**Two-seat all-wheel-drive utility vehicle with a roll cage and a tipping cargo box**

**Who needs it**
- Farms, estates and building sites that move two people, tools and loose loads over ground too soft for a pickup.

**Volume and money**
- 4,000 a year.
- Factory cost aim: €6,500 each.

**Size and mass**
- At most 3.5 m long, 1.7 m wide and 2.4 m high, for sheds and gateways.
- Dry mass at most 650 kg, for the dealers' trailers.
- At least 180 mm of ground clearance between the wheels.

**Work**
- Two adults of 80 kg, plus 300 kg in the box.
- Box holds 0.3 m³ struck level and tips to at least 45°, so that damp sand slides out. One person empties it, without tools.
- Top speed between 30 and 45 km/h.
- Turning radius at most 5.5 m, to the outside of the tyre.
- At least 75 mm of wheel travel at each axle.
- Pulls a trailer with 1.5 kN at the drawbar.

**Safety and service**
- Lap belts, and a cage that keeps its shape in a roll-over. We will prove both by test before sale.
- Engine bay and battery can be reached without tools.

**Surroundings**
- Outdoors all year: mud, manure, pressure washing, stones thrown into the box.

**Must fit**
- 25 × 10.5-12 tyres (635 mm across, 267 mm wide) on wheels with four 1/2-20 studs on a 4 inch circle, which dealers stock.
- A 2 inch drawbar with a 5/8 inch pin.

**Who makes it**
- Our own works, which builds welded farm machinery.
- We have no foundry and cut no gears. Hand trimming and fitting is the labour we are shortest of.

## Design

**What the vehicle has to carry**

At the brief's limits I have 650 kg of vehicle, 160 kg of people and 300 kg in the box: 1,110 kg. I double static loads for bumps. Cost and labour point the same way: stock tube and flat plate for what we make, complete units for engine, gearbox, axles, steering and brakes.

**Where the engine goes**

Length is the first fight. An engine bay behind the seats adds its own 540 mm, the distance between the two cross members that bound it. On the present 3,155 mm that gives 3,695 mm, over the 3.5 m limit. Under the hood, the front differential, steering rack and damper towers already fill the space. So the engine lies under the seats, which stand on a deck 810 mm high and tip forward to uncover it.

That sets the height too. The cushion is about 945 mm above ground. A sitting adult needs roughly a metre above that, so the underside of the rear roof tube is at 2,024 mm and the cage tops out at 2,100 mm.

The wheelbase is 2,020 mm. The box sits behind the seats, so its middle is 214 mm behind the rear axle. A full load therefore takes 300 × 214 / 2,020 = 32 kg off the front wheels. I accept that to stay short.

**Frame: aluminium below, steel above**

The frame is 6061-T6 box tube: two main rails 80 × 40 × 4, sills and four cross members 80 × 80 × 3, and a deck hoop 50 × 50 × 5 on posts. The tube weighs about 60 kg. The same sections in steel would weigh about 175 kg and take my 556 kg estimate to 670 kg, over the limit. Thinner steel would win some back, but it rusts from inside when washed daily. The aluminium also goes unpainted, which helps the cost. Tubes are sawn, drilled and welded in a jig; only the rails and hoop are bent, soft, then aged. Brackets are 5052 sheet, nearly all laser-cut.

The cage's main tubes are S355, 50.8 × 3, with one bend radius of 130 mm. The cage bolts to the frame through 12 mm feet. A steel tie joins the rear feet and comes off with them, so the engine can be lifted out. The buckles hang on a plate between that tie and a tube across the cage posts, which share their pull.

**Wheels, springs and steering**

In front I use two arms a side. Arms, tie rods and half shafts are all close to 302 mm long and, seen from the front, parallel, so the wheels barely steer themselves as they rise. A cast upright would be the usual answer, but we have no foundry. Ours is 8 mm S355 plate, laser-cut and bent, with the ball-stud holes drilled afterwards so that bending can't pull them out of line.

At the rear, independent suspension would need two more sets of arms, uprights and jointed shafts. The cost aim decides for a bought rigid axle bolted to two swing arms. The price is that the axle can't roll by itself; only the urethane pivot bushes give. A bump under one wheel therefore twists axle and swing arms, and I still have to work out those stresses before release.

The box load puts 1,630 N more on each rear wheel. The wheel is 410 mm from the pivot and the damper's line 243 mm, so each damper takes 2,750 N more. At 196 N/mm that uses 14 of its 45 mm of bump.

At full bump, a rear damper's spring pushes with 2,000 + 196 × 45 = 10.8 kN, 9.2 kN of it upward, 150 mm in from the end of the deck tie. Taken as simply supported, the tie sees 9,200 × 150 / 12,300 = 112 MPa from that. That is why its wall is 5 mm. It is also about what 6061 keeps beside a weld, and the bump rubber and the damper's forward push come on top, so this joint goes first on the test rig. Before that, the tie needs a larger tube, sized with margin for all three loads together; it may shift the dampers' upper mounts.

**Drive**

A 15 kW engine drives a belt variator, a 2.5:1 gearbox and 3.4:1 axles. With the belt in top at 3,600 rpm the wheels turn at about 329 rpm, or 39 km/h, and about 38 km/h once the tyres squash under load. Permanent drive to both axles would wind up in turns or need a centre differential. Instead the front axle drives through an overrunning clutch, only when it is switched on and the rear wheels slip.

**A box that one person can empty**

The box is steel, because of the stones: ribbed 1.5 mm sides, headboard and tailgate, and a 2 mm floor on three 40 × 40 × 2 runners. It hinges at the deck's rear end, is held down by two hooks, and an 800 N gas spring carries much of its empty weight. A slotted prop drops onto its pin and holds the box at 50°.

A powered lift would tip the full load, but it is a poor fit with €6,500. By hand, 300 kg needs 2,943 × 271 / 850 = 940 N at the front edge, too much for one person. Most of a full load must come out over the tailgate first. To cure that, a hand-pumped hydraulic ram must lift the box; its force on runner and deck has to be worked out, and its price fitted into the €6,500.

The hitch bolts to the axle, because the frame's main rails end 370 mm ahead of it. The price is that the trailer's nose weight is unsprung.

**Body**

The panels are polypropylene with 3 mm walls, injection-moulded. Thermoforming has cheaper tools, but every panel then needs trimming, the labour we lack. The moulds ask for draft, round corners and openings along the pull. Holes that lie across it are drilled afterwards.

**Putting it together**

The frame is welded with all its brackets. Front differential, corners and rack go on first. Then come the tank, the engine plate on its rubbers, gearbox, engine and variator, dropped in from above while the deck is open. The rear axle follows with its swing arms already attached, then floor, pedals and column. Front body panels come next, then the rear bow with belts, the seats, the cage, dash and box. Wheels go on last. Steel sleeves go into the tubes before the cage-foot, axle and differential bolts, so that tightening can't crush the walls.

**Check against the brief**

- Length, width, height: met, 3,155 × 1,520 × 2,100 mm over nose, corner posts, rear fenders and cage, with the front wheels straight.
- Dry mass: about 556 kg, estimated; to be weighed.
- Clearance: met, 212 mm under the rear axle housing, and still 182 mm if the tyres squash by 30 mm, a guess to be measured at full load.
- People and 300 kg: the box is laid out for 3,500 N and each seat for 900 N; strength to be tested.
- Box volume: met, about 1.10 × 1.27 × 0.25 m = 0.35 m³.
- Tipping angle: met, 50°.
- Emptied by one person: missed with a full load, which can't be tipped by hand.
- Speed: met by the ratios, 39 km/h.
- Turning: the rack's 50 mm on a 105 mm arm gives about 28°, hence about 4.5 m; met.
- Wheel travel: met, 84 mm front and 90 mm rear between the dampers' ends.
- Drawbar pull: 1.5 kN is only 750 N on each of two M12 bolts, but the trailer's nose weight pries on them as well; the whole path through axle and swing arms is to be tested. With the belt at 3:1 the engine's 40 N m give 40 × 3 × 2.5 × 3.4 / 0.3175 = 3.2 kN at the wheels before losses; a pull on soft ground must show that 1.5 kN is left.
- Belts and roll-over: to be tested.
- Service access: met, the seats tip by hand.
- Tyres, studs and drawbar: met, with 635 × 266 mm tyres, four 1/2-20 studs on 101.6 mm, a 53 mm socket for the 50.8 mm drawbar and 16.5 mm holes for the 15.9 mm pin.
- Mud, washing and stones: to be tested; bare aluminium, powder coat and the steel box serve it.
- 4,000 a year: not shown; the hours for welding and assembly need adding up against what the works has.
- Cost: not costed; parts, moulds and labour must be priced before release. Stock tube, bought units and the rigid axle serve it; the ram for the box adds to it.

I have two smaller worries. The 5.0 mm pilots for the tapping screws are tight in 5 mm walls, so driving torque must be tried on the first frame. The moulds for dash, fascia, hood and front fender have steep shut-offs that may wear. A bigger one is that the cut edges of box panels, engine tray and floorboard are not yet broken. They can cut hands, so these sheets must pass through a deburring machine before bending, which spares us hand work.

**Still open**

The model that follows doesn't yet have these:
- Stronger deck tie: holds up release, because a damper could tear loose.
- Smooth sheet edges: hold up release, because of cuts.
- Ram for the box: holds up release, because one person must be able to empty a full load.

design.py (build123d, millimetres) builds the pieces and their assembly, and ends with product, the parts list, where each made piece names the folder of its shop programs. Part 1 of 4:

FILE: design.py
"""All-wheel-drive utility vehicle. x runs rearward from the front axle, y to the passenger's side, z up.
Body panels are drawn on the vehicle's datum, left hand first."""
from functools import cache
from itertools import pairwise
from math import acos, asin, atan2, cos, degrees, hypot, pi, radians, sin, sqrt, tan

from build123d import *


CUT, KEEP = Mode.SUBTRACT, Mode.INTERSECT
SIDES = (-1, 1)
UP, DOWN, FORE, AFT, LEFT, RIGHT = (0, 0, 1), (0, 0, -1), (-1, 0, 0), (1, 0, 0), (0, -1, 0), (0, 1, 0)


def datum(origin, z, x=None):
    return Plane(origin, x_dir=x, z_dir=z).location


def spot(place, x=0, y=0, z=0):
    return (place * Pos(x, y, z)).position


def aim(a, b, side=AFT):
    """A datum at a whose z points to b."""
    z = (Vector(b) - Vector(a)).normalized()
    return datum(a, z, Vector(side) - z * z.dot(Vector(side)))


# Stock sections: width, height, wall, or diameter, wall
SQUARE, THICK, HEAVY, RAIL, BOX_TUBE, SWING_TUBE, SEAT_TUBE, RECEIVER = (50, 50, 3), (50, 50, 5), (80, 80, 3), (80, 40, 4), (40, 40, 2), (40, 60, 3), (60, 40, 4), (65, 65, 6)
CAGE, SPIGOT, HIP, GRAB, ARM_TUBE, SLEEVE, BOSS, SWING_BOSS, LATCH_ROD = (50.8, 3), (43, 4), (38, 2.5), (25, 2), (22, 4), (32, 4), (26, 3.5), (42, 4), (12, 6)

# Wheels: z of a wheel's datum points outward
WHEELBASE, HALF_TRACK, TYRE_R, TREAD_PITCHES = 2020, 600, 317.5, 20
HUB_FACE, WEB_FACE, STUD_CIRCLE = 40, -55, 101.6  # four 1/2-20 studs on a 4 inch circle
WHEELS = [datum((x, s * HALF_TRACK, TYRE_R), (0, s, 0), AFT) for x in (0, WHEELBASE) for s in SIDES]
STUDS = [Rot(0, 0, a) * Pos(STUD_CIRCLE / 2, 0, 0) for a in range(0, 360, 90)]

# Frame
RAIL_Y, RAIL_Z, RAIL_BEND = 150, 330, 160  # the bend is twice the rail's depth
NOSE_X, FRAME_END, UNDER_Z, FLOOR_Z, SILL_Y = -235, 1650, 370, 450, 560
RAIL_PATH = [(NOSE_X + 40, 0, 890), (NOSE_X + 40, 0, RAIL_Z), (FRAME_END, 0, RAIL_Z)]
_, FLOOR_CROSS, SEAT_CROSS, REAR_CROSS = CROSS_X = (460, 765, 1070, 1610)
LEG_Y, LEG_LEAN = (-575, -145, 145, 575), 26
BEAM_X, BEAM_TOP, TOP_RAIL_Z, BEARER_X = 285, 842, 777, -125
LEG_LENGTH = (BEAM_TOP - 50 - FLOOR_Z) / cos(radians(LEG_LEAN))
LEG = Pos(BEAM_X, 0, BEAM_TOP - 50) * Rot(0, 90 - LEG_LEAN, 0)  # x down the leg, z toward the driver
DECK_X, DECK_Y, DECK_Z, DECK_END, DECK_BEND = 1085, 555, 810, 2475, 150
DECK_PATH = [(x, y, DECK_Z - 25) for x, y in ((DECK_END, -DECK_Y), (DECK_X, -DECK_Y), (DECK_X, DECK_Y), (DECK_END, DECK_Y))]
SHOCK_TIE, PROP_TIE, _ = TIE_X = (1660, 2100, DECK_END - 25)
POSTS = [datum((DECK_X, s * 200, FLOOR_Z), FORE, UP) for s in SIDES] + [datum((x, s * DECK_Y, FLOOR_Z), (0, s, 0), UP) for x in (1220, 1625) for s in SIDES]
BRACE_Y, BRACE_RUN, BRACE_RISE = 270, PROP_TIE - REAR_CROSS, DECK_Z - 50 - FLOOR_Z
BRACE_SLOPE = degrees(atan2(BRACE_RISE, BRACE_RUN))
FLOOR_T, TOE_T, TRAY_TOP, PIVOT = 3, 5, UNDER_Z + 5, 12.3
CLEVIS_WIDTH, CLEVIS_HALF, CLEVIS_EYE, CLEVIS_TOP, CLEVIS_CORNER, CLEVIS_T, CLEVIS_BEND = 50, 26, 45, 65, 18, 5, 7.5
FORK, CHEEK_T, BOSS_LENGTH, BOSS_BORE, SLEEVE_LENGTH, SLEEVE_BORE = 2 * (CLEVIS_HALF - CLEVIS_T), 8, 40, 20, 160, 25
ARM_PIVOT, HARD_WASHER, FORK_PLAY = 169, (13, 32, 3), 0.2  # hardened washers keep sleeves, heads and nuts from sinking into the aluminium
CHEEK_HALF, TOWER_HALF = (length / 2 + HARD_WASHER[2] + FORK_PLAY for length in (FORK, ARM_PIVOT))

# Suspension and steering: from the front, arms, tie rods and half shafts are parallel and equally long
PIVOT_Y, KINGPIN_Y, ARM_DROP, ARM_SPREAD, TOWER_Y, TOWER_FOOT, TOWER_GUSSET_T = 215, 502, 95, 80, 170, 308, 6
CASTER, INCLINATION = 6, 14  # the upper ball lies so far behind and inside the kingpin's middle: 4 and 10 degrees, 24 mm of trail, 42 mm of scrub
CORNERS = [(s, k) for s in SIDES for k in SIDES]  # side; lower or upper
ARM_LENGTH, BALL_RISE, STUD_REACH, UPRIGHT_T, ARM_PLATE_T = hypot(KINGPIN_Y - PIVOT_Y, ARM_DROP), 15, 28, 8, 8
BALL_Y = sqrt(ARM_LENGTH**2 - BALL_RISE**2)
ARM_TILT = degrees(atan2(ARM_DROP, KINGPIN_Y - PIVOT_Y) + asin(BALL_RISE / ARM_LENGTH))
ARM_PATH, ARM_BEND = [(-60, 6, 0), (0, 615, 0), (60, 6, 0)], 39
DIFF_Z, SHAFT_Z = TYRE_R + ARM_DROP, UNDER_Z - CLEVIS_EYE
ARMS = [Pos(0, s * (PIVOT_Y - k * INCLINATION), DIFF_Z + k * ARM_SPREAD) * Rot(0, 0, 90 - 90 * s) * Rot(-ARM_TILT, 0, 0) for s, k in CORNERS]
ARM_PLATES = [arm * Pos(0, BALL_Y, BALL_RISE) * Rot(0, 90 - 90 * s * k, 0) for arm, (s, k) in zip(ARMS, CORNERS)]
BALLS = [datum((k * CASTER, s * (KINGPIN_Y - k * INCLINATION), TYRE_R + k * ARM_SPREAD), (0, 0, k)) for s, k in CORNERS]
BALL_SEAT, STUD_HOLE = 34, 16.5
STEER_ARM, ACKERMANN, RACK_X, RACK_Z, RACK_TRAVEL, LOCK = 105, 20, 140, DIFF_Z + ARM_SPREAD, 50, 540
ROD_IN = [Vector(RACK_X, s * (PIVOT_Y - INCLINATION - ACKERMANN), RACK_Z) for s in SIDES]
ROD_OUT = [upper.position + (STEER_ARM, -s * ACKERMANN, 0) for s, upper in zip(SIDES, BALLS[1::2])]
CV_IN, CV_OUT = [Vector(0, s * PIVOT_Y, DIFF_Z) for s in SIDES], [Vector(0, s * KINGPIN_Y, TYRE_R) for s in SIDES]
SWING_X, SWING_Y, SWING_NOSE, SWING_LENGTH, SHOCK_LENGTH = REAR_CROSS, 380, 30, 395, 367
FRONT_STROKE, REAR_STROKE = (-36, 16), (-45, 9)  # of the dampers: bump, droop
AXLE_BOLT_X, AXLE_PAD = (1790, 1950), 25  # each swing arm is bolted down on a pad of the axle
SWINGS = [Pos(SWING_X - SWING_NOSE, s * SWING_Y, SHAFT_Z) for s in SIDES]
REAR_LUG_X = SHOCK_TIE + sqrt(SHOCK_LENGTH**2 - (DECK_Z - 50 - 2 * CLEVIS_EYE - SHAFT_Z - 30) ** 2)
SHOCK_LUGS = [arm * Pos(0, BALL_Y - 90, BALL_RISE + ARM_PLATE_T / 2) * Rot(0, 0, 90) for arm in ARMS[1::2]] + [Pos(REAR_LUG_X, s * SWING_Y, SHAFT_Z + 30) for s in SIDES]
SHOCK_FEET = [spot(lug, z=CLEVIS_EYE) for lug in SHOCK_LUGS]
SHOCK_TOP_Z = SHOCK_FEET[1].Z + sqrt(SHOCK_LENGTH**2 - (SHOCK_FEET[1].Y - TOWER_Y - 5 - CLEVIS_EYE) ** 2)
SHOCK_CLEVISES = [datum((0, s * (TOWER_Y + 5), SHOCK_TOP_Z), (0, s, 0), (0, 0, s)) for s in SIDES]
REAR_FORKS = [datum((x, s * SWING_Y, z), DOWN, AFT) for x, z in ((SHOCK_TIE, DECK_Z - 50), (SWING_X, UNDER_Z)) for s in SIDES]  # dampers, swing arms
SHOCKS = [aim(foot, spot(top, z=CLEVIS_EYE), way) for foot, top, way in zip(SHOCK_FEET, SHOCK_CLEVISES + REAR_FORKS[:2], (AFT, AFT, RIGHT, RIGHT))]
AXLE, HITCH = Pos(WHEELBASE, 0, TYRE_R), Pos(WHEELBASE + 115, 0, TYRE_R)

# Drive
CRANK, GEARBOX_IN, BELT_Y, DRIVE_R, DRIVEN_R = Vector(1310, 0, 530), Vector(1565, 0, 592), -200, 70, 90
CLUTCHES = [datum(at + (0, BELT_Y, 0), LEFT, AFT) for at in (CRANK, GEARBOX_IN)]
YOKE, PILOT_D = 48, 30  # from a flange to its universal joint; the flange's centring spigot
DIFF_FLANGE, FRONT_FLANGE, REAR_FLANGE, AXLE_FLANGE = FLANGE_X = (150, 1415, SWING_X - YOKE, 1850)
YOKES = [datum((x + k * YOKE, 0, SHAFT_Z), (k, 0, 0), RIGHT) for x, k in zip(FLANGE_X, (1, -1, 1, -1))]
GEARBOX_RATIO, AXLE_RATIO = 2.5, 3.4
CUSHION, SNUBBER, SNUBBER_WASHER, MOUNT_HOLE, BED_T = 20, 12, (10.5, 50, 3), 30, 8  # engine and gearbox share a plate on four rubber mounts
MOUNTS, BED_TOP = [Pos(x, s * 205, TRAY_TOP) for x in (1200, 1520) for s in SIDES], TRAY_TOP + CUSHION + BED_T
ENGINE, GEARBOX, TANK, BATTERY = Pos(CRANK.X, 0, BED_TOP), Pos(1505, 0, BED_TOP), Pos(1295, 400, TRAY_TOP), Pos(1295, -420, TRAY_TOP)
BELT_GUARD_Y, TANK_HEIGHT = BELT_Y - 83, 240
EXHAUST, SILENCER, HANGER = datum((1550, 15, 700), AFT, RIGHT), Pos(1760, 40, 630), Pos(SHOCK_TIE + 25, 90, DECK_Z - 25) * Rot(180, 0, 0)
HANGER_EYE, HANGER_BUSH = HANGER * Pos(30, -3, 45) * Rot(90, 0, 0), 24
FILLER_EYE, FILLER_HOLE = datum((1380, DECK_Y + 36, 650), RIGHT, AFT), 80  # the neck leaves through the side panel, and ends above the tank's top
FILLER, FILLER_END = FILLER_EYE * Pos(0, 6, 0) * Rot(30, 0, 0), 44
NEUTRAL = [GEARBOX * Pos(x, 120, 70) * Rot(-90, 0, 0) for x in (-10, 10)]  # the neutral switch's terminals
TERMINALS = [datum((CRANK.X - 120, y, 500), FORE) for y in (-90, -50, -10, 30)]  # starter, solenoid, ignition, earth

# Controls: z of the column's datum points to the driver
COLUMN, COLUMN_LENGTH = Pos(755, -290, 1355) * Rot(0, 50, 0), 680
COLUMN_LEAN = 22
COLUMN_POST = Pos(BEAM_X, COLUMN.position.Y + 60, BEAM_TOP) * Rot(0, COLUMN_LEAN - 90, 0)
JOINT, MESH = spot(COLUMN, z=-COLUMN_LENGTH), Vector(RACK_X - 18, -40, RACK_Z)  # the steering arms trail, so the pinion lies ahead of the rack
PINION, PINION_LENGTH = aim(JOINT, MESH, (JOINT - COLUMN.position).cross(MESH - JOINT)), (MESH - JOINT).length
PINCH = PINION_LENGTH - 118
GUARD = LEG * Pos(0, 0, 25 + FLOOR_T)
PEDAL_Y, PEDAL_SWING, PUSHROD_AT, PUSHROD_EYE, PUSHROD_BALL, SPRING_AT, THROTTLE_EYE = (-285, -135), (26, 18), 73, 61, -22, 105, 80  # brake, accelerator
PEDAL_SPRING, HOOK_SPRING = (24, 2, 85), (16, 1.6, 55)  # outside, wire, fitted length
PEDAL_CLEVISES = [datum((BEAM_X + 25, y, BEAM_TOP - 25), AFT, DOWN) for y in PEDAL_Y]
ADJUSTER = datum((BEAM_X - 19, PEDAL_Y[1], BEAM_TOP - 25 + THROTTLE_EYE), FORE)
PEDAL_PADS = [GUARD * Pos(x, 0, z) * Rot(0, -10, 0) for x, z in ((285, 170), (290, 125))]
CYLINDER, PARK_BRAKE = GUARD * Pos(PUSHROD_AT, PEDAL_Y[0], 0), GUARD * Pos(130, -440, 0)
DASH = Pos(545, 0, 1215) * Rot(0, 78, 0)  # x down the instrument face, z out of it
SHIFTER, KEY_SWITCH, DRIVE_SWITCH, LIGHT_SWITCH, GAUGE = (DASH * Pos(x, y, 0) for x, y in ((190, 0), (210, -200), (210, -300), (210, -400), (80, 0)))
KEY_PEG, KEY_PEG_D = Pos(15, 0, 0), 4  # keeps the key switch from turning with the key
FUSE_BLOCK, LOOM = GUARD * Pos(90, 300, -FLOOR_T) * Rot(180, 0, 0), Vector(1150, 235, UNDER_Z)

# Cage: both sides are alike
CAGE_X, CAGE_Y, CAGE_REAR, CAGE_JOINT, CAGE_BEND, FOOT_T, ROOF_SLOPE = BEAM_X, 595, 1545, 1410, 130, 12, 10.5
ROOF = Pos(550, 0, 1915) * Rot(0, -ROOF_SLOPE, 0)
CAGE_PATH = [(CAGE_X, 0, BEAM_TOP + FOOT_T + 5), (CAGE_X, 0, 1225), ROOF.position, spot(ROOF, (CAGE_REAR - ROOF.position.X) / cos(radians(ROOF_SLOPE))), (CAGE_REAR, 0, CAGE_JOINT)]
ROOF_TUBE_X, SADDLE_T, POST_LEAN, POST_KNEE = (190, 740), 3, 5, 1290
BEAM_HALF, SPIGOT_LENGTH, NECK = 655, 160, 12  # the neck is the bare spigot between post and cage side


def post_x(z):
    return CAGE_REAR - (POST_KNEE - z) * tan(radians(POST_LEAN))


POST_PATH = [(post_x(DECK_Z + FOOT_T + 2.3), 0, DECK_Z + FOOT_T + 2.3), (CAGE_REAR, 0, POST_KNEE), (CAGE_REAR, 0, CAGE_JOINT - NECK)]
HIP_PATH, HIP_BEND = [(post_x(1190) - 6, 0, 1190), (1020, 0, 1095), (1020, 0, 852), (post_x(852) - 6, 0, 852)], 100
GRAB_PATH, GRAB_BEND = [(ROOF_TUBE_X[0] + 7, 0, -7), (ROOF_TUBE_X[0] + 85, 0, -85), (ROOF_TUBE_X[1] - 85, 0, -85), (ROOF_TUBE_X[1] - 7, 0, -7)], 60
SADDLES = [ROOF * Pos(x, s * CAGE_Y, 0) * Rot(90 + 90 * s, 0, 0) for s in SIDES for x in ROOF_TUBE_X]
BELT_TUBE, BELT_EYE, BELT_TAB_Y, BUCKLE_T, SEAT_Y = Pos(post_x(900), 0, 900), (1443, 905), 562, 8, 295
SEAT_TIE, SEAT_PIVOT, SEAT_TIP, CENTRE_HALF = 1475, (1056, 3), (63.8, 88), 70  # the seats tip forward and open the engine bay
SEATS = [Pos(0, s * SEAT_Y, DECK_Z + 3) for s in SIDES]

# Body
WALL, WING_R, WING_APEX, WING_Y, WING_EDGE = 3, 3800, (680, 1046), 664, 375
FENDER_LOW, FENDER_HIGH, FENDER_Y, FENDER_EDGE = TOP_RAIL_Z + 25 + WALL, BEAM_TOP + WALL, 720, 350
FENDER_LINE = [(-400, FENDER_LOW), (-10, FENDER_LOW, 150), (120, FENDER_HIGH, 150), (485, FENDER_HIGH, 45), (540, 600, 600), (556, 300), (-400, 300)]
NOSE_LINE = [(-60, 1012), (-262, 945, 50), (-316, 770, 380), (-308, 650, 250), (-262, 545, 30), (-60, 535)]
NOSE_SEAM, NOSE_HALF, HOOD_SEAM, COWL_SEAM, GAP = -180, 345, 225, 497, 3
# x, height of the crown, half width and height of the crease
HOOD_ROWS = [(-230, 945, 325, 944), (-50, 1045, 372, 1027), (110, 1112, 398, 1089), (280, 1164, 421, 1141), (470, 1205, 437, 1182), (680, 1236, 447, 1213)]
LATCH_X, LATCH_Y, DISH_Z, TAB_Z, COWL_FEET = -50, 478, 955, 982, (175, BEAM_X)
LATCHES = [Pos(LATCH_X, s * LATCH_Y, FENDER_LOW) * Rot(0, 0, 90 - 90 * s) for s in SIDES]
GRILLE, GRILLE_SIZE, GRILLE_CELLS, BADGE = datum((-268, 0, 852), (-cos(radians(17)), 0, sin(radians(17))), LEFT), (530, 132), (11, 6), (147, 66)
LAMP_X, LAMP_Y, LAMP_Z = -135, 520, 869
LAMPS = [datum((LAMP_X, s * LAMP_Y, LAMP_Z), FORE, LEFT) for s in SIDES]
BRACKET_Y, HOOD_PIVOT, HOOD_LIFT, HINGE_TOP, BRACKET_TOP = (-155, 115), (345, 1100), 70, 1100, 1170
STAY_Y = (-512, 468)
SIDE_STEPS = [(FLOOR_Z + 3, 0), (497, 0), (511, 8), (726, 8), (738, 0), (782, 0), (790, 6), (801, 6), (DECK_Z - 1, 0)]  # height, swell
REAR_FENDER_LINE = [(1600, 300), (1835, DECK_Z - 50, 150), (2290, DECK_Z - 50, 170), (2420, 300)]
FENDER_SLOPE = degrees(atan2(*[b - a for a, b in zip(*REAR_FENDER_LINE[:2])]))
FENDER_TAB = Pos(REAR_FENDER_LINE[0][0], 0, REAR_FENDER_LINE[0][1]) * Rot(0, FENDER_SLOPE, 0) * Pos(0, 0, 190)  # z up the rear fender's front face

# Cargo box
BOX_Z, BOX_FLOOR, BOX_HALF, BOX_TOP, BOX_END, SKIN_T = DECK_Z + 20, DECK_Z + 40, 636, 1100, 2785, 1.5
BOX_TIE_X, RUNNER_Y, BOX_PIVOT, BOX_TIP, CORNER_X = (1655, 2732), 300, DECK_END + 30, 50, 2735
RUNNER = Pos(BOX_TIE_X[0] + 20, 0, BOX_Z)
HEADBOARD = Pos(1652, 0, 800) * Rot(0, 6, 0)
HEAD_PATH, HEAD_BEND = [(0, -620, 0), (0, -620, 610), (0, 620, 610), (0, 620, 0)], 130
RIBS = [(0, 875), (18, 893), (18, 995), (0, 1013), (0, BOX_TOP - 34), (28, BOX_TOP - 24), (28, BOX_TOP - 3), (2, BOX_TOP)]  # swell, height
SIDE_LINE = [(-BOX_HALF - d, z) for d, z in [(0, BOX_Z - 35), *RIBS]]
HEAD_LINE = [(20, 54), (20, 195), (8, 207), (8, 228), (20, 240), (20, 400), (8, 412), (8, 468), (20, 480), (20, 590)]
GATE_X, GATE_HALF, GATE_BOLT_Z = BOX_END + 20, 627, 1040
GATE_LATCHES = [datum((GATE_X, s * GATE_HALF, GATE_BOLT_Z), (0, s, 0), AFT) for s in SIDES]
GATE_LINE, RIB_BEND = [(GATE_X - 15 + SKIN_T + d, z) for d, z in [(0, BOX_FLOOR + 3), *RIBS]], 5
TETHER_Z, TETHER_X = BOX_TOP - 14, (CORNER_X + 30, GATE_X - 5)
HOOK_X, HOOK_Y, HOOK_SWING, HANDLE_Y, KEEPER_Z = SHOCK_TIE + 45, RUNNER_Y + 29.5, 18, -612, BOX_Z - 62
HANDLE_PATH, HANDLE_BEND = [(0, HOOK_Y + 12, 0), (0, HANDLE_Y, 0), (0, HANDLE_Y, -76), (112, HANDLE_Y, -76), (112, HANDLE_Y, -30)], 18
PROP_TOP, PROP_PIN = Vector(2250, 23.5, BOX_Z), Vector(PROP_TIE + 55, 23.5, DECK_Z - 70)
PROP = datum(PROP_TOP, LEFT, PROP_PIN - PROP_TOP)
PROP_ROD_PATH = [(0, PROP_TOP.Y + 9, 0), (0, -605, 0), (-110, -605, 0)]  # its crank lifts the prop from the driver's side
GAS_TOP, GAS_FOOT, GAS_EYE = Vector(2300, -32, BOX_Z), Vector(PROP_TIE + 60, -32, 560), 24
GAS, GAS_LENGTH = aim(GAS_TOP, GAS_FOOT, RIGHT), (GAS_TOP - GAS_FOOT).length
PROP_REACH, GAS_REACH = (((top - (BOX_PIVOT, 0, BOX_Z)).rotate(Axis.Y, BOX_TIP) + (BOX_PIVOT, 0, BOX_Z) - foot).length for top, foot in ((PROP_TOP, PROP_PIN), (GAS_TOP, GAS_FOOT)))


def seats(way, *points):
    return [datum(p, way) for p in points]


def on(places, *points, turn=(0, 0, 0)):
    return [place * Pos(*p) * Rot(*turn) for place in places for p in points]


def across(places, half=CLEVIS_HALF):
    return on(places, (0, half, CLEVIS_EYE), turn=(-90, 0, 0))


# Fasteners: standard, diameter, length, grip (where there is a lock nut), and the seats of the heads
# Screws in tapped holes go in with thread locker, which the joins leave out
HEX, BUTTON, TAPPING, BACK = "ISO4017", "ISO7380", "TAPPING", (180, 0, 0)
WASHER = {5: (5.3, 15, 1.2), 6: (6.4, 18, 1.6), 6.3: (6.5, 25, 1.5), 12: HARD_WASHER}  # bore, outside, thickness
WASHED = {"Grille screw": 2, "Lamp screw": 1, "Cowl bolt": 2, "Latch screw": 1, "Dash screw": 1, "Dash end screw": 1, "Rear fender bolt": 1, "Panel screw": 1,
          "Axle bolt": 1, "Hanger bolt": 1, "Arm bolt": 4, "Cheek bolt": 4}  # under the head; under the nut too; inside the fork too
FORK_WALL = {"Arm bolt": 5, "Cheek bolt": CHEEK_T}
W5, W6, W12, EYE_T = WASHER[5][2], WASHER[6][2], WASHER[12][2], 3
FRICTION_WASHER, DISC_SPRING = (8.4, 24, 0.5), (8.2, 20, 1.15)  # the spring is drawn pressed, at 1.3 kN; both hinges hold 7 N m
CLEAR, PILOT, PITCH = {4.8: 5.5, 5: 5.5, 6: 6.6, 6.3: 7, 8: 9, 10: 11, 12: 13}, {4.8: 3.6, 6.3: 5}, {5: 0.8, 6: 1, 8: 1.25, 10: 1.5, 12: 1.75}
FIX = {
    "Arm bolt": (HEX, 12, 220, 2 * (TOWER_HALF + 5 + W12), seats(AFT, *[spot(arm) + (TOWER_HALF + 5 + W12, 0, 0) for arm in ARMS])),
    "Clevis bolt": (HEX, 12, 70, 2 * CLEVIS_HALF, across(SHOCK_CLEVISES + PEDAL_CLEVISES)),
    "Cheek bolt": (HEX, 12, 90, 2 * (CHEEK_HALF + CHEEK_T + W12), across(REAR_FORKS, CHEEK_HALF + CHEEK_T + W12)),
    "Lug bolt": (HEX, 12, 70, 2 * CLEVIS_HALF, across(SHOCK_LUGS)),

    "Rod end bolt": (HEX, 12, 65, UPRIGHT_T + STUD_REACH + 13, seats(UP, *[p + (0, 0, STUD_REACH + UPRIGHT_T) for p in ROD_OUT])),
    "Hub bolt": (HEX, 10, 20, 0, on(WHEELS[:2], *[(a * 38, b * 38, WEB_FACE) for a in SIDES for b in SIDES], turn=BACK)),
    "Caliper bolt": (HEX, 10, 25, 0, on(WHEELS, (-90, -26, WEB_FACE), (-90, 26, WEB_FACE), turn=BACK)),
    "Axle bolt": (HEX, 12, 110, W12 + SWING_TUBE[1] + AXLE_PAD, seats(UP, *[(x, s * SWING_Y, SHAFT_Z + SWING_TUBE[1] / 2 + W12) for s in SIDES for x in AXLE_BOLT_X])),
    "Hitch bolt": (HEX, 12, 25, 0, on([HITCH], (8, -55, 0), (8, 55, 0), turn=(0, 90, 0))),
    "Differential bolt": (HEX, 10, 110, 92, seats(DOWN, *[(x, s * RAIL_Y, RAIL_Z - 40) for s in SIDES for x in (60, 105)])),
    "Rack bolt": (HEX, 10, 25, 0, seats(FORE, *[(TOWER_HALF + 5, s * 75, 550) for s in SIDES])),
    "Column bolt": (BUTTON, 10, 20, 0, on([COLUMN_POST], (158, -20, 0), (228, -20, 0), turn=(-90, 0, 0))),
    "Pinch bolt": (HEX, 8, 35, 24, on([PINION], (10.5, 12, PINCH), turn=(-90, 0, 0))),
    "Wheel bolt": (HEX, 10, 25, 0, on([COLUMN], (0, 0, -40))),
    "Engine bolt": (HEX, 10, 25, 0, on([ENGINE], *[(a * 100, b * 95, -BED_T) for a in SIDES for b in SIDES], turn=BACK)),
    "Gearbox bolt": (HEX, 10, 25, 0, on([GEARBOX], *[(a * 26, b * 95, -BED_T) for a in SIDES for b in SIDES], turn=BACK)),
    "Mount bolt": (HEX, 10, 65, BED_T + CUSHION + 5 + SNUBBER + SNUBBER_WASHER[2], on(MOUNTS, (0, 0, CUSHION + BED_T))),
    "Guard bolt": (HEX, 6, 20, 8, seats(UP, *[(x, BELT_GUARD_Y - 21, TRAY_TOP + 3) for x in (1250, 1500)])),
    "Tray bolt": (HEX, 8, 16, 0, on([TANK, BATTERY], (-110, 0, -5), (110, 0, -5), turn=BACK)),
    "Clutch bolt": (HEX, 10, 35, 0, on(CLUTCHES, (0, 0, 65))),
    "Flange bolt": (HEX, 8, 20, 0, [datum((x + 8 * k, a * 20, SHAFT_Z + b * 20), (k, 0, 0)) for x, k in zip(FLANGE_X, (1, -1, 1, -1)) for a in SIDES for b in SIDES]),
    "Exhaust bolt": (HEX, 8, 20, 0, on([EXHAUST], (-28, 0, 8), (28, 0, 8))),
    "Hanger bolt": (HEX, 12, 50, W12 + HANGER_BUSH + 6, on([HANGER_EYE], (0, 0, HANGER_BUSH + W12))),
    "Cylinder bolt": (HEX, 8, 20, 0, on([CYLINDER], (0, -30, 0), (0, 30, 0))),
    "Pushrod bolt": (HEX, 8, 30, 20, on([CYLINDER], (0, -10, PUSHROD_EYE), turn=(90, 0, 0))),
    "Parking brake screw": (BUTTON, 6, 20, 0, on([PARK_BRAKE], (-25, 0, -FLOOR_T - TOE_T), (25, 0, -FLOOR_T - TOE_T), turn=BACK)),
    "Fuse block screw": (BUTTON, 6, 16, 0, on([FUSE_BLOCK], (-25, 0, -FLOOR_T), (25, 0, -FLOOR_T), turn=BACK)),
    "Shifter screw": (BUTTON, 6, 16, 0, on([SHIFTER], (-25, 0, -WALL - 3), (25, 0, -WALL - 3), turn=BACK)),
    "Floor screw": (TAPPING, 6.3, 19, 0, seats(UP, *[(x - 27, y, FLOOR_Z + FLOOR_T) for x in (FLOOR_CROSS, SEAT_CROSS) for y in (-330, -100, 100, 330)]) + on([GUARD], *[(x, y, 0) for x in (80, 280) for y in LEG_Y])),
    "Spring screw": (TAPPING, 6.3, 19, 0, on([GUARD], *[(SPRING_AT, y, 0) for y in PEDAL_Y])),  # its head locates the pedal spring
    "Fender screw": (TAPPING, 6.3, 19, 0, seats(UP, *[(BEARER_X, s * y, FENDER_LOW) for s in SIDES for y in (380, 510)], *[(BEAM_X, s * 368, FENDER_HIGH) for s in SIDES])),
    "Rear fender screw": (TAPPING, 6.3, 19, 0, seats(DOWN, *[(x, s * DECK_Y, DECK_Z - 50 - WALL) for s in SIDES for x in (1960, 2140)])),
    "Rear fender bolt": (BUTTON, 6, 20, W6 + WALL + 5, seats(DOWN, *[(x, s * 630, DECK_Z - 50 - WALL - W6) for s in SIDES for x in (1960, 2140)]) + on([FENDER_TAB], *[(WALL + W6, s * DECK_Y, 32) for s in SIDES], turn=(0, 90, 0))),
    "Panel screw": (TAPPING, 6.3, 19, 0, on(POSTS[:4], *[(x, 0, 25 + WALL + WASHER[6.3][2]) for x in (28, 302)])),
    "Fascia screw": (TAPPING, 6.3, 19, 0, seats(FORE, *[(NOSE_X - WALL, s * RAIL_Y, z) for s in SIDES for z in (575, 852)])),
    "Grille screw": (BUTTON, 5, 16, 2 * (WALL + W5), on([GRILLE], *[(a * 239, b * 31.5, WALL + W5) for a in SIDES for b in SIDES])),
    "Lamp screw": (BUTTON, 5, 16, 0, on(LAMPS, (-66, 0, -WALL - W5), (66, 0, -WALL - W5), turn=BACK)),
    "Cowl screw": (TAPPING, 6.3, 19, 0, seats(UP, *[(COWL_FEET[1], s * 420, FENDER_HIGH + WALL) for s in SIDES])),
    "Cowl bolt": (BUTTON, 6, 20, 2 * (WALL + W6), seats(UP, *[(COWL_FEET[0], s * 420, FENDER_HIGH + WALL + W6) for s in SIDES])),
    "Latch screw": (BUTTON, 5, 12, 0, on(LATCHES, (0, -20, -WALL - W5), (0, 20, -WALL - W5), turn=BACK)),
    "Upper cowl screw": (TAPPING, 4.8, 16, 0, seats(DOWN, *[(x, y + 22, BRACKET_TOP - 3) for y in BRACKET_Y for x in (420, 460)])),
    "Hood screw": (TAPPING, 4.8, 16, 0, seats(DOWN, *[(x, y - 22, HINGE_TOP - 3) for y in BRACKET_Y for x in (145, 180)])),
    "Hood bolt": (HEX, 8, 20, 6.5 + DISC_SPRING[2], seats(LEFT, *[(HOOD_PIVOT[0], y - 3.5, HOOD_PIVOT[1]) for y in BRACKET_Y])),
    "Dash screw": (BUTTON, 6, 20, W6 + WALL + 6, on([DASH], *[(x, y + 22, W6) for y in BRACKET_Y for x in (170, 240)])),
    "Dash end screw": (BUTTON, 6, 16, W6 + WALL + 3, on([DASH], *[(245, y + 22, W6) for y in STAY_Y])),
    "Seat bolt": (HEX, 8, 20, 0, on(SEATS, *[(x, s * 140, -6) for x in (1170, 1400) for s in SIDES], turn=BACK)),
    "Pan screw": (TAPPING, 6.3, 19, 0, seats(UP, *[(DECK_X, s * 40, DECK_Z + 3) for s in SIDES]) + on(SEATS, *[(DECK_X - 11, y, 0) for y in (-55, 0, 55)])),
    "Foot bolt": (HEX, 10, 80, 50 + FOOT_T, seats(UP, *[(BEAM_X, s * y, BEAM_TOP + FOOT_T) for s in SIDES for y in (485, 530, 638)], *[(x, s * DECK_Y, DECK_Z + FOOT_T) for s in SIDES for x in (1390, 1585)])),
    "Cage bolt": (BUTTON, 10, 65, CAGE[0], seats(AFT, *[(x + CAGE[0] / 2, s * CAGE_Y, z) for x, z in ((CAGE_X, BEAM_TOP + FOOT_T + 40), (CAGE_REAR, CAGE_JOINT + 40)) for s in SIDES])),
    "Saddle bolt": (BUTTON, 10, 70, CAGE[0] + SADDLE_T, on(SADDLES, (-45, -CAGE[0] / 2, 0), (45, -CAGE[0] / 2, 0), turn=(90, 0, 0))),
    "Retractor bolt": (HEX, 12, 25, 0, [datum((BELT_EYE[0], s * (BELT_TAB_Y + 2.5), BELT_EYE[1]), (0, s, 0)) for s in SIDES]),  # lap belt anchors, M12
    "Buckle bolt": (HEX, 12, 35, BUCKLE_T + 8, seats(LEFT, (BELT_EYE[0], -BUCKLE_T / 2 - 4, BELT_EYE[1]))),
    "Hinge bolt": (HEX, 12, 70, 54, [datum((BOX_PIVOT, s * (RUNNER_Y + 27), BOX_Z), (0, s, 0)) for s in SIDES]),
    "Gas spring bolt": (HEX, 8, 80, GAS_EYE + BOX_TUBE[0], seats(LEFT, GAS_TOP - (0, GAS_EYE / 2, 0))),
    "Gas rod bolt": (HEX, 8, 45, GAS_EYE + 8, seats(LEFT, GAS_FOOT - (0, GAS_EYE / 2, 0))),
    "Prop pin": (HEX, 12, 30, 13, seats(LEFT, PROP_PIN - (0, 3.5, 0))),
    "Side screw": (BUTTON, 8, 16, SKIN_T + 2, [datum((x, s * (BOX_HALF + SKIN_T), BOX_Z - 4), (0, s, 0)) for s in SIDES for x in (1740, 1865, 2210, 2365)]),
    "Corner screw": (BUTTON, 8, 20, SKIN_T + 5, [datum((2680, s * (BOX_HALF + SKIN_T + 3), BOX_Z - 4), (0, s, 0)) for s in SIDES]),
    "Headboard screw": (BUTTON, 8, 16, SKIN_T + 3, on([HEADBOARD], *[(20 - SKIN_T, s * 572, z) for s in SIDES for z in (110, 260)], turn=(0, -90, 0))),
    "Gate bolt": (BUTTON, 10, 30, 13.5, [datum((GATE_X, s * (BOX_HALF + SKIN_T + 3), BOX_Z), (0, s, 0)) for s in SIDES]),
    "Gate latch screw": (BUTTON, 6, 8, 0, on(GATE_LATCHES, (-15, 0, -30), (-15, 0, -70), turn=(0, -90, 0))),
    "Post anchor": (BUTTON, 6, 16, 3 + EYE_T, [datum((TETHER_X[0], s * (BOX_HALF + SKIN_T + 3), TETHER_Z), (0, s, 0)) for s in SIDES]),
    "Gate anchor": (BUTTON, 6, 16, 4 + EYE_T, [datum((TETHER_X[1], s * (GATE_HALF + 4), TETHER_Z), (0, s, 0)) for s in SIDES]),
}

# Sleeves inside the tubes keep the bolts from crushing them
CRUSH_D, RAIL_SLEEVE, FOOT_SLEEVE = 18, RAIL[0] - RAIL[2], THICK[0] - THICK[2]
RAIL_SLEEVES = on(FIX["Differential bolt"][4], (0, 0, -RAIL_SLEEVE / 2), turn=BACK)
FOOT_SLEEVES = on(FIX["Foot bolt"][4], (0, 0, FOOT_SLEEVE / 2 - FOOT_T - THICK[0]))
AXLE_CRUSH_D, AXLE_SLEEVE = 22, SWING_TUBE[1] - SWING_TUBE[2]
AXLE_SLEEVES = on(FIX["Axle bolt"][4], (0, 0, -W12 - AXLE_SLEEVE / 2), turn=BACK)


# Sketches and features

def outline(corners):
    """A polygon; a corner's third number is its radius."""
    with BuildSketch() as s:
        Polygon(*[c[:2] for c in corners], align=None)
        for u, v, *r in corners:
            if r and r[0]:
                fillet(s.vertices().sort_by_distance((u, v, 0))[0], r[0])
    return s.sketch


def box(u0, v0, u1, v1, r=0):
    return outline([(u0, v0, r), (u1, v0, r), (u1, v1, r), (u0, v1, r)])


def disc(u, v, r):
    with BuildSketch() as s, Locations((u, v)):
        Circle(r)
    return s.sketch


def slot(a, b, width):
    with BuildSketch() as s:
        SlotCenterPoint((Vector(a) + Vector(b)) / 2, b, width)
    return s.sketch


def serration(d, teeth=24):
    return outline([((d / 2 - k % 2) * cos(k * pi / teeth), (d / 2 - k % 2) * sin(k * pi / teeth)) for k in range(2 * teeth)])


def inset(sketch, by):
    with BuildSketch() as s:
        add(sketch)
        if by:
            offset(amount=-by)
    return s.sketch


def strip(line, t, r):
    """The section of a sheet t thick that lies left of the line, bent to the inside radius r."""
    points = [Vector(*p) for p in line]
    normals = [Vector(UP).cross((b - a).normalized()) for a, b in pairwise(points)]
    near, far = [], []
    for p, a, b in zip(points, normals[:1] + normals, normals + normals[-1:]):
        turn, q = round(a.cross(b).Z, 6), p + (a + b) * (t / (1 + a.dot(b)))
        near.append((p.X, p.Y, turn and r + t * (turn > 0)))
        far.append((q.X, q.Y, turn and r + t * (turn < 0)))
    return outline(near + far[::-1])


def pad(sketch, axis, start, end, mode=Mode.ADD, taper=0, at=Location()):
    """Extrudes a sketch of (y, z) along "x", of (x, z) along "y", or of (x, y) along "z"."""
    plane, way = {"x": (Plane.YZ, 1), "y": (Plane.XZ, -1), "z": (Plane.XY, 1)}[axis]
    with BuildPart() as p:
        with BuildSketch(plane.offset(way * start)):
            add(sketch)
        extrude(amount=way * (end - start), taper=taper)
    add(at * p.part, mode=mode)


def spin(corners, at=Location(), mode=Mode.ADD):
    """Revolves (radius, z) corners about z."""
    with BuildPart() as p:
        with BuildSketch(Plane.XZ):
            add(outline(corners))
        revolve(axis=Axis.Z)
    add(at * p.part, mode=mode)


def rod(d, start, end, at=Location(), mode=Mode.ADD):
    add(at * Solid.make_cylinder(d / 2, end - start, Plane.XY.offset(start)), mode=mode)


def ball(r, at=Location(), mode=Mode.ADD):
    add(at * Rot(0, 0, 90) * Solid.make_sphere(r), mode=mode)


def holes(*names, place=Location(), size=CLEAR):
    """Holes for these fasteners in a piece that stands at place: clearance, PILOT, TAPPED or PIVOTS."""
    for _, d, length, _, heads in (FIX[name] for name in names):
        add([place.inverse() * head * Solid.make_cylinder(size[d] / 2, length + 5, Plane.XY.offset(-length - 2)) for head in heads], mode=CUT)


def sleeve_holes(places, place=Location(), d=CRUSH_D):
    for sleeve in places:
        rod(d + 0.5, -45, 0, place.inverse() * sleeve, CUT)


TAPPED, PIVOTS = {d: d for d in PITCH}, {8: 8.2, 10: 10.3, 12: PIVOT}
ALONG_X, ALONG_Y = Rot(0, 90, 0), Rot(-90, 0, 0)


def section(sizes):
    *outer, wall = sizes
    with BuildSketch() as s:
        if len(outer) == 2:
            RectangleRounded(*outer, wall + 1)
            RectangleRounded(outer[0] - 2 * wall, outer[1] - 2 * wall, 1, mode=CUT)
        else:
            Circle(outer[0] / 2)
            if outer[0] > 2 * wall:
                Circle(outer[0] / 2 - wall, mode=CUT)
    return s.sketch


def tube(sizes, length, start=0, end=0):
    """A sawn tube along x; its ends lean toward +x by these angles."""
    pad(section(sizes), "x", -100, length + 100)
    a, b = 50 * tan(radians(start)), 50 * tan(radians(end))
    pad(outline([(-a, -50), (length - b, -50), (length + b, 50), (a, 50)]), "y", -50, 50, KEEP)


def bent(sizes, path, radius):
    a, b, c = (Vector(p) for p in path[:3])
    with BuildPart() as p:
        with BuildLine():
            FilletPolyline(*path, radius=radius)
        with BuildSketch(Plane(aim(a, b, c - b))):
            add(section(sizes))
        sweep()
    add(p.part)


def shell(skin):
    add(skin(0))
    add(skin(WALL), mode=CUT)


def right_hand(part):
    return part.mirror(Plane.XZ)


# Frame: aluminium, MIG welded in a jig

def make_main_rail():
    with BuildPart() as p:
        bent(RAIL, RAIL_PATH, RAIL_BEND)
        holes("Differential bolt", place=Pos(0, RAIL_Y, 0))
        sleeve_holes(RAIL_SLEEVES, Pos(0, RAIL_Y, 0))
        holes("Fascia screw", place=Pos(0, RAIL_Y, 0), size=PILOT)
    return p.part


def make_sill():
    with BuildPart() as p:
        tube(HEAVY, FRAME_END - 405, start=-LEG_LEAN)
    return p.part


def crosswise(x, half, z):
    return Pos(x, -half, z) * Rot(0, 0, 90)


def make_cross_member():
    with BuildPart() as p:
        tube(HEAVY, 2 * SILL_Y - 80)
        holes("Floor screw", place=crosswise(SEAT_CROSS, SILL_Y - 40, FLOOR_Z - 40), size=PILOT)
    return p.part


def make_dash_leg():
    with BuildPart() as p:
        tube(SQUARE, LEG_LENGTH, LEG_LEAN, LEG_LEAN)
        holes("Floor screw", "Spring screw", place=Pos(0, LEG_Y[1], 0) * LEG, size=PILOT)
    return p.part


BEAM = crosswise(BEAM_X, BEAM_HALF, BEAM_TOP - 25)


def make_dash_beam():
    with BuildPart() as p:
        tube(THICK, -2 * BEAM.position.Y)
        holes("Foot bolt", place=BEAM)
        sleeve_holes(FOOT_SLEEVES, BEAM)
        holes("Fender screw", "Cowl screw", place=BEAM, size=PILOT)
    return p.part


def make_top_rail():
    leg_face = BEAM_X + (BEAM_TOP - 50 - TOP_RAIL_Z) * tan(radians(LEG_LEAN)) - 25 / cos(radians(LEG_LEAN))
    with BuildPart() as p:
        tube(SQUARE, leg_face - NOSE_X - 80, end=-LEG_LEAN)
    return p.part


def make_nose_tie():
    with BuildPart() as p:
        tube(SQUARE, 2 * RAIL_Y - 40)
    return p.part


BEARERS = [Pos(BEARER_X, s * TOWER_Y, TOP_RAIL_Z) * Rot(0, 0, 90 * s) for s in SIDES]


def make_fender_bearer():
    with BuildPart() as p:
        tube(SQUARE, 370)
        holes("Fender screw", place=BEARERS[0], size=PILOT)
    return p.part


def make_deck_hoop():
    with BuildPart() as p:
        bent(THICK, DECK_PATH, DECK_BEND)
        holes("Foot bolt")
        sleeve_holes(FOOT_SLEEVES)
        holes("Pan screw", "Rear fender screw", size=PILOT)
    return p.part


def make_deck_tie():
    with BuildPart() as p:
        tube(THICK, 2 * DECK_Y - 50)
    return p.part


def make_deck_stringer():
    with BuildPart() as p:
        tube(THICK, PROP_TIE - SHOCK_TIE - 50)
    return p.part


def make_deck_post():
    with BuildPart() as p:
        tube(SQUARE, BRACE_RISE)
        holes("Panel screw", place=POSTS[0], size=PILOT)
    return p.part


def make_deck_brace():
    with BuildPart() as p:
        tube(SQUARE, hypot(BRACE_RUN, BRACE_RISE), BRACE_SLOPE - 90, BRACE_SLOPE - 90)
    return p.part

def make_tower():
    with BuildPart() as p:
        half = TOWER_HALF + 5
        pad(strip([(-half, 80), (-half, 0), (half, 0), (half, 80)], 5, 7.5), "z", TOWER_FOOT, round(SHOCK_TOP_Z) + 32)
        pad(outline([(85, 600), (28, 715, 30), (28, 900), (85, 900)]), "x", -100, 100, CUT)  # room for the damper's bolt
        rod(76, 0, 5, Pos(0, 0, DIFF_Z) * ALONG_Y, CUT)
        holes("Arm bolt", place=Pos(0, TOWER_Y, 0), size=PIVOTS)
    return p.part


def make_tower_gusset():
    """Closes the tower's foot, and leads the lower arm's braking thrust into the rail"""
    with BuildPart() as p:
        half = round(TOWER_HALF) + 12
        pad(outline([(-half, 0), (half, 0), (half, 75, 6), (-half, 75, 6)]), "z", TOWER_FOOT - TOWER_GUSSET_T, TOWER_FOOT)
    return p.part


def make_rack_plate():
    with BuildPart() as p:
        pad(box(-215, 515, 215, 585, 8), "x", TOWER_HALF + 5, TOWER_HALF + 11)
        holes("Rack bolt")
    return p.part


def make_clevis():
    x, y, top = CLEVIS_WIDTH / 2, CLEVIS_HALF, CLEVIS_TOP
    with BuildPart() as p:
        pad(strip([(-y, top), (-y, 0), (y, 0), (y, top)], CLEVIS_T, CLEVIS_BEND), "x", -x, x)
        pad(outline([(-x, 0), (x, 0), (x, top, CLEVIS_CORNER), (-x, top, CLEVIS_CORNER)]), "y", -y, y, KEEP)
        pad(disc(0, CLEVIS_EYE, PIVOT / 2), "y", -y, y, CUT)
    return p.part


def make_cheek():
    """Its root reaches from wall to wall of the cross member."""
    with BuildPart() as p:
        pad(outline([(-HEAVY[0] / 2, 0), (HEAVY[0] / 2, 0), (21, CLEVIS_TOP, 18), (-21, CLEVIS_TOP, 18)]), "y", -CHEEK_T / 2, CHEEK_T / 2)
        pad(disc(0, CLEVIS_EYE, PIVOT / 2), "y", -CHEEK_T, CHEEK_T, CUT)
    return p.part


def make_keeper():
    with BuildPart() as p:
        pad(outline([(SHOCK_TIE + 25, -26), (HOOK_X + 15, -26, 5), (HOOK_X + 15, 26, 5), (SHOCK_TIE + 25, 26)]), "z", KEEPER_Z, KEEPER_Z + 8)
    return p.part


def make_hinge_plate():
    with BuildPart() as p:
        pad(outline([(0, -25), (20, -25), (58, 63, 18), (12, 63, 18), (0, 25)]), "y", -3, 3)
        pad(disc(30, 45, PIVOT / 2), "y", -3, 3, CUT)
    return p.part


def make_gas_bracket():
    x, y, z = GAS_FOOT + (0, GAS_EYE / 2, 0)
    with BuildPart() as p:
        pad(outline([(PROP_TIE - 25, DECK_Z - 50), (PROP_TIE + 25, DECK_Z - 50), (x + 24, z - 18, 14), (x - 14, z - 18, 14)]), "y", y, y + 8)
        holes("Gas rod bolt", size=PIVOTS)
    return p.part


def make_fender_stay():
    with BuildPart() as p:
        pad(outline([(1935, -DECK_Y - 25), (2165, -DECK_Y - 25), (2165, -648, 12), (1935, -648, 12)]), "z", DECK_Z - 50, DECK_Z - 45)
        holes("Rear fender bolt")
    return p.part


def make_fender_tab():
    with BuildPart() as p:
        pad(strip([(FRAME_END, FENDER_TAB.position.Z), *flat(FENDER_TAB, (0, 0), (0, 48))], 5, 7.5), "y", -18, 18)
        holes("Rear fender bolt", place=Pos(0, DECK_Y, 0))
    return p.part


def make_engine_tray():
    with BuildPart() as p:
        pad(box(SEAT_CROSS + 40, 40 - SILL_Y, REAR_CROSS - 40, SILL_Y - 40, 6), "z", UNDER_Z, TRAY_TOP)
        pad(box(FRONT_FLANGE - 20, -62, REAR_CROSS, 62, 12), "z", UNDER_Z, TRAY_TOP, CUT)
        rod(50, 0, 5, Pos(LOOM), CUT)
        for x in (1240, 1325, 1410):  # fresh air for the engine's fan; it leaves under the box
            pad(box(x, RAIL_Y + 30, x + 65, RAIL_Y + 130, 12), "z", UNDER_Z, TRAY_TOP, CUT)
        for mount in MOUNTS:
            rod(MOUNT_HOLE, -5, 0, mount, CUT)
        for head in FIX["Engine bolt"][4] + FIX["Gearbox bolt"][4]:  # for a socket spanner
            rod(30, CUSHION, CUSHION + 5, head, CUT)
        holes("Tray bolt", "Guard bolt")
    return p.part


def make_engine_plate():
    with BuildPart() as p:
        pad(outline(both_sides([(1170, 235, 12), (1230, 235, 12), (1260, 128, 20), (1460, 128, 20), (1490, 235, 12), (1552, 235, 12), (1552, 55, 6), (FRONT_FLANGE - 10, 55, 12)])), "z", BED_TOP - BED_T, BED_TOP)
        holes("Engine bolt", "Gearbox bolt", "Mount bolt")
    return p.part


def make_belt_guard():
    """A wall beside the variator, with a foot, and a hood folded over belt and clutches."""
    y, low = BELT_GUARD_Y, TRAY_TOP + 10
    hood = [(1205, 420), (1205, 620), (1525, 718), (1615, 718), (1692, 645)]
    with BuildPart() as p:
        pad(outline([(1205, low), *hood, (1692, 565, 20), (1550, 462, 20), (1550, low)]), "y", y, y + 3)
        pad(strip([(y - 34, TRAY_TOP), (y + 3, TRAY_TOP), (y + 3, low)], 3, 3), "x", 1205, 1550)
        for (x0, z0), (x1, z1) in pairwise(hood):
            edge = datum((x0, y, z0), (x1 - x0, 0, z1 - z0), RIGHT)
            pad(strip([(138, 8), (0, 8), (0, 0)], 3, 3), "z", 1, hypot(x1 - x0, z1 - z0) - 1, at=edge)
        holes("Guard bolt")
    return p.part


def flat(place, *corners):
    """Corners (x, z) of a datum, seen from the vehicle's side."""
    return [(spot(place, x, 0, z).X, spot(place, x, 0, z).Z, *r) for x, z, *r in corners]


def make_column_post():
    """The bolts go in through its far wall and clamp the near one."""
    with BuildPart() as p:
        tube(THICK, 252, start=-COLUMN_LEAN)
        holes("Column bolt", place=COLUMN_POST)
        for head in FIX["Column bolt"][4]:
            rod(20, 30, 50, COLUMN_POST.inverse() * head, CUT)
    return p.part


def make_cowl_bracket():
    """Its front flange stiffens the foot and holds the throttle cable's adjuster."""
    front, _, eye = ADJUSTER.position
    with BuildPart() as p:
        web = [(front + 20, BEAM_TOP), (BEAM_X + 19, BEAM_TOP), (400, 940, 60), *flat(DASH, (260, -23), (150, -23)), (480, BRACKET_TOP - 20), (400, BRACKET_TOP - 20), (320, 1125, 15), (front + 20, eye + 18)]
        pad(outline(web), "y", 0, 3)
        pad(strip([(front, 36), (front, 0), (front + 20, 0)], 3, 3), "z", BEAM_TOP, eye + 18)
        pad(strip([(40, BRACKET_TOP), (0, BRACKET_TOP), (0, BRACKET_TOP - 20)], 3, 3), "x", 400, 480)
        pad(strip([(40, -WALL - 3), (0, -WALL - 3), (0, -23)], 3, 3), "x", 150, 260, at=DASH)
        pad(disc(PEDAL_Y[1] - BRACKET_Y[0], eye, CLEAR[6] / 2), "x", front, front + 3, CUT)
        holes("Upper cowl screw", "Dash screw", place=Pos(0, BRACKET_Y[0], 0))
        holes("Hood bolt", place=Pos(0, BRACKET_Y[0], 0), size=PIVOTS)
    return p.part


def make_dash_stay():
    with BuildPart() as p:
        x = BEAM_X + 25
        pad(outline([(x, BEAM_TOP - 45), (x, BEAM_TOP - 5), (x + 20, BEAM_TOP - 5, 20), *flat(DASH, (215, -23), (275, -23)), (x + 45, BEAM_TOP - 45, 30)]), "y", 0, 3)
        pad(strip([(40, -WALL), (0, -WALL), (0, -23)], 3, 3), "x", 215, 275, at=DASH)
        holes("Dash end screw", place=Pos(0, STAY_Y[0], 0))
    return p.part


def make_dash_plate():
    """Carries the shifter from bracket to bracket, behind the dash."""
    with BuildPart() as p:
        pad(box(150, BRACKET_Y[0], 260, BRACKET_Y[1] + 40, 8), "z", -WALL - 3, -WALL)
        rod(20, -10, 0, DASH.inverse() * SHIFTER, CUT)
        holes("Dash screw", "Shifter screw", place=DASH)
    return p.part


def make_skid_plate():
    with BuildPart() as p:
        pad(strip([(NOSE_X + 15, 535), (NOSE_X + 15, RAIL_Z - 32), (130, RAIL_Z - 32)], 3, RAIL_BEND + 25), "y", 20 - RAIL_Y, RAIL_Y - 20)
    return p.part


def make_nose_tab():
    with BuildPart() as p:
        pad(box(-15, 440, 15, 532, 5), "x", NOSE_X - 6, NOSE_X)
        pad(disc(0, 462, 5.5), "x", NOSE_X - 6, NOSE_X, CUT)
    return p.part


def make_floorboard():
    foot = spot(LEG, LEG_LENGTH + 25 * tan(radians(LEG_LEAN)), 0, 25)
    with BuildPart() as p:
        pad(strip([*flat(LEG, (25, 25)), (foot.X, foot.Z), (DECK_X - 30, FLOOR_Z)], FLOOR_T, 4), "y", -596, 596)
        rod(30, -5, 5, CYLINDER, CUT)
        rod(14, -5, 5, PARK_BRAKE, CUT)
        holes("Floor screw", "Spring screw", "Cylinder bolt", "Parking brake screw", "Fuse block screw")
    return p.part


def make_toe_plate():
    """A channel between two dash legs that takes the brakes' forces."""
    with BuildPart() as p:
        pad(strip([(180, -40), (180, 0), (32, 0), (32, -30)], TOE_T, 7.5), "y", LEG_Y[0] + 25, LEG_Y[1] - 25, at=GUARD * Pos(0, 0, -FLOOR_T))
        rod(30, -15, 5, CYLINDER, CUT)
        rod(14, -15, 5, PARK_BRAKE, CUT)
        holes("Cylinder bolt", "Parking brake screw")
        holes("Spring screw", size=PILOT)
    return p.part


# Suspension and pedals: steel, MIG welded

def make_arm_tube():
    with BuildPart() as p:
        bent(ARM_TUBE, ARM_PATH, ARM_BEND)
        rod(SLEEVE[0], -90, 90, ALONG_X, CUT)
    return p.part


def make_bearing_tube(sizes, length, bore):
    """Along x, reamed after welding."""
    with BuildPart() as p:
        tube(sizes, length)
        rod(bore, 0, length, ALONG_X, CUT)
    return p.part


def make_arm_plate():
    """Its seat lies to one side, and gives the caster: the lower plate is the upper one turned over."""
    with BuildPart() as p:
        pad(outline([(CASTER - 21, 25, 23), (-42, -80, 30), (-50, -135, 8), (50, -135, 8), (42, -80, 30), (CASTER + 21, 25, 23)]), "z", -ARM_PLATE_T / 2, ARM_PLATE_T / 2)
        rod(BALL_SEAT, -ARM_PLATE_T, ARM_PLATE_T, Pos(CASTER, 0, 0), CUT)
    return p.part


@cache
def upright_blank():
    reach, kingpin = ARM_SPREAD + STUD_REACH, KINGPIN_Y - HALF_TRACK
    lower, upper, (x, _, z) = kingpin + INCLINATION - 22, kingpin - INCLINATION - 22, spot(WHEELS[0].inverse() * Pos(ROD_OUT[0]))
    steering_arm = [(62, -122, 20), (x - 15, z - 18, 16), (x + 18, z - 18, 16), (x + 18, z + 17, 14), (88, -104)]
    with BuildPart() as p:
        pad(strip([(-reach, -84), (-reach, WEB_FACE), (reach, WEB_FACE), (reach, -84)], UPRIGHT_T, 12), "x", -55, 55)
        pad(outline(both_sides([(-50, 90), (-55, 90), (-55, 50, 30), (-108, 42, 14)])), "z", WEB_FACE, WEB_FACE + UPRIGHT_T)  # caliper ear, blended into the web
        pad(outline([(-55, -84), (-CASTER - 16, lower, 12), (-CASTER + 16, lower, 12), (55, -84)]), "y", -reach - UPRIGHT_T, -reach)
        pad(outline([(-55, -84), (-55, -100, 10), (CASTER - 14, upper, 12), (CASTER + 16, upper, 12), *steering_arm, (55, -84)]), "y", reach, reach + UPRIGHT_T)
        rod(72, -60, -40, mode=CUT)
        holes("Hub bolt", "Caliper bolt", place=WHEELS[0])
        holes("Rod end bolt", place=WHEELS[0], size=PIVOTS)
    return p.part


def make_upright():
    """The studs' holes are drilled after bending."""
    with BuildPart() as p:
        add(upright_blank())
        for stud in BALLS[:2]:
            rod(STUD_HOLE, STUD_REACH, STUD_REACH + UPRIGHT_T, WHEELS[0].inverse() * stud, CUT)
    return p.part


def make_swing_arm():
    with BuildPart() as p:
        tube(SWING_TUBE, SWING_LENGTH)
        pad(disc(SWING_NOSE, 0, SWING_BOSS[0] / 2), "y", -25, 25, CUT)
        holes("Axle bolt", place=SWINGS[0])
        sleeve_holes(AXLE_SLEEVES, SWINGS[0], AXLE_CRUSH_D)
    return p.part


def make_swing_boss():
    with BuildPart() as p:
        tube(SWING_BOSS, BOSS_LENGTH)
    return p.part


def make_hitch_plate():
    with BuildPart() as p:
        pad(box(-75, -45, 75, 45, 10), "x", 0, 8)
        holes("Hitch bolt", place=HITCH)
    return p.part


def make_hitch_tube():
    """Takes a 2 inch drawbar and a 5/8 inch pin."""
    with BuildPart() as p:
        tube(RECEIVER, 260)
        pad(disc(196, 0, 8.25), "y", -40, 40, CUT)
    return p.part
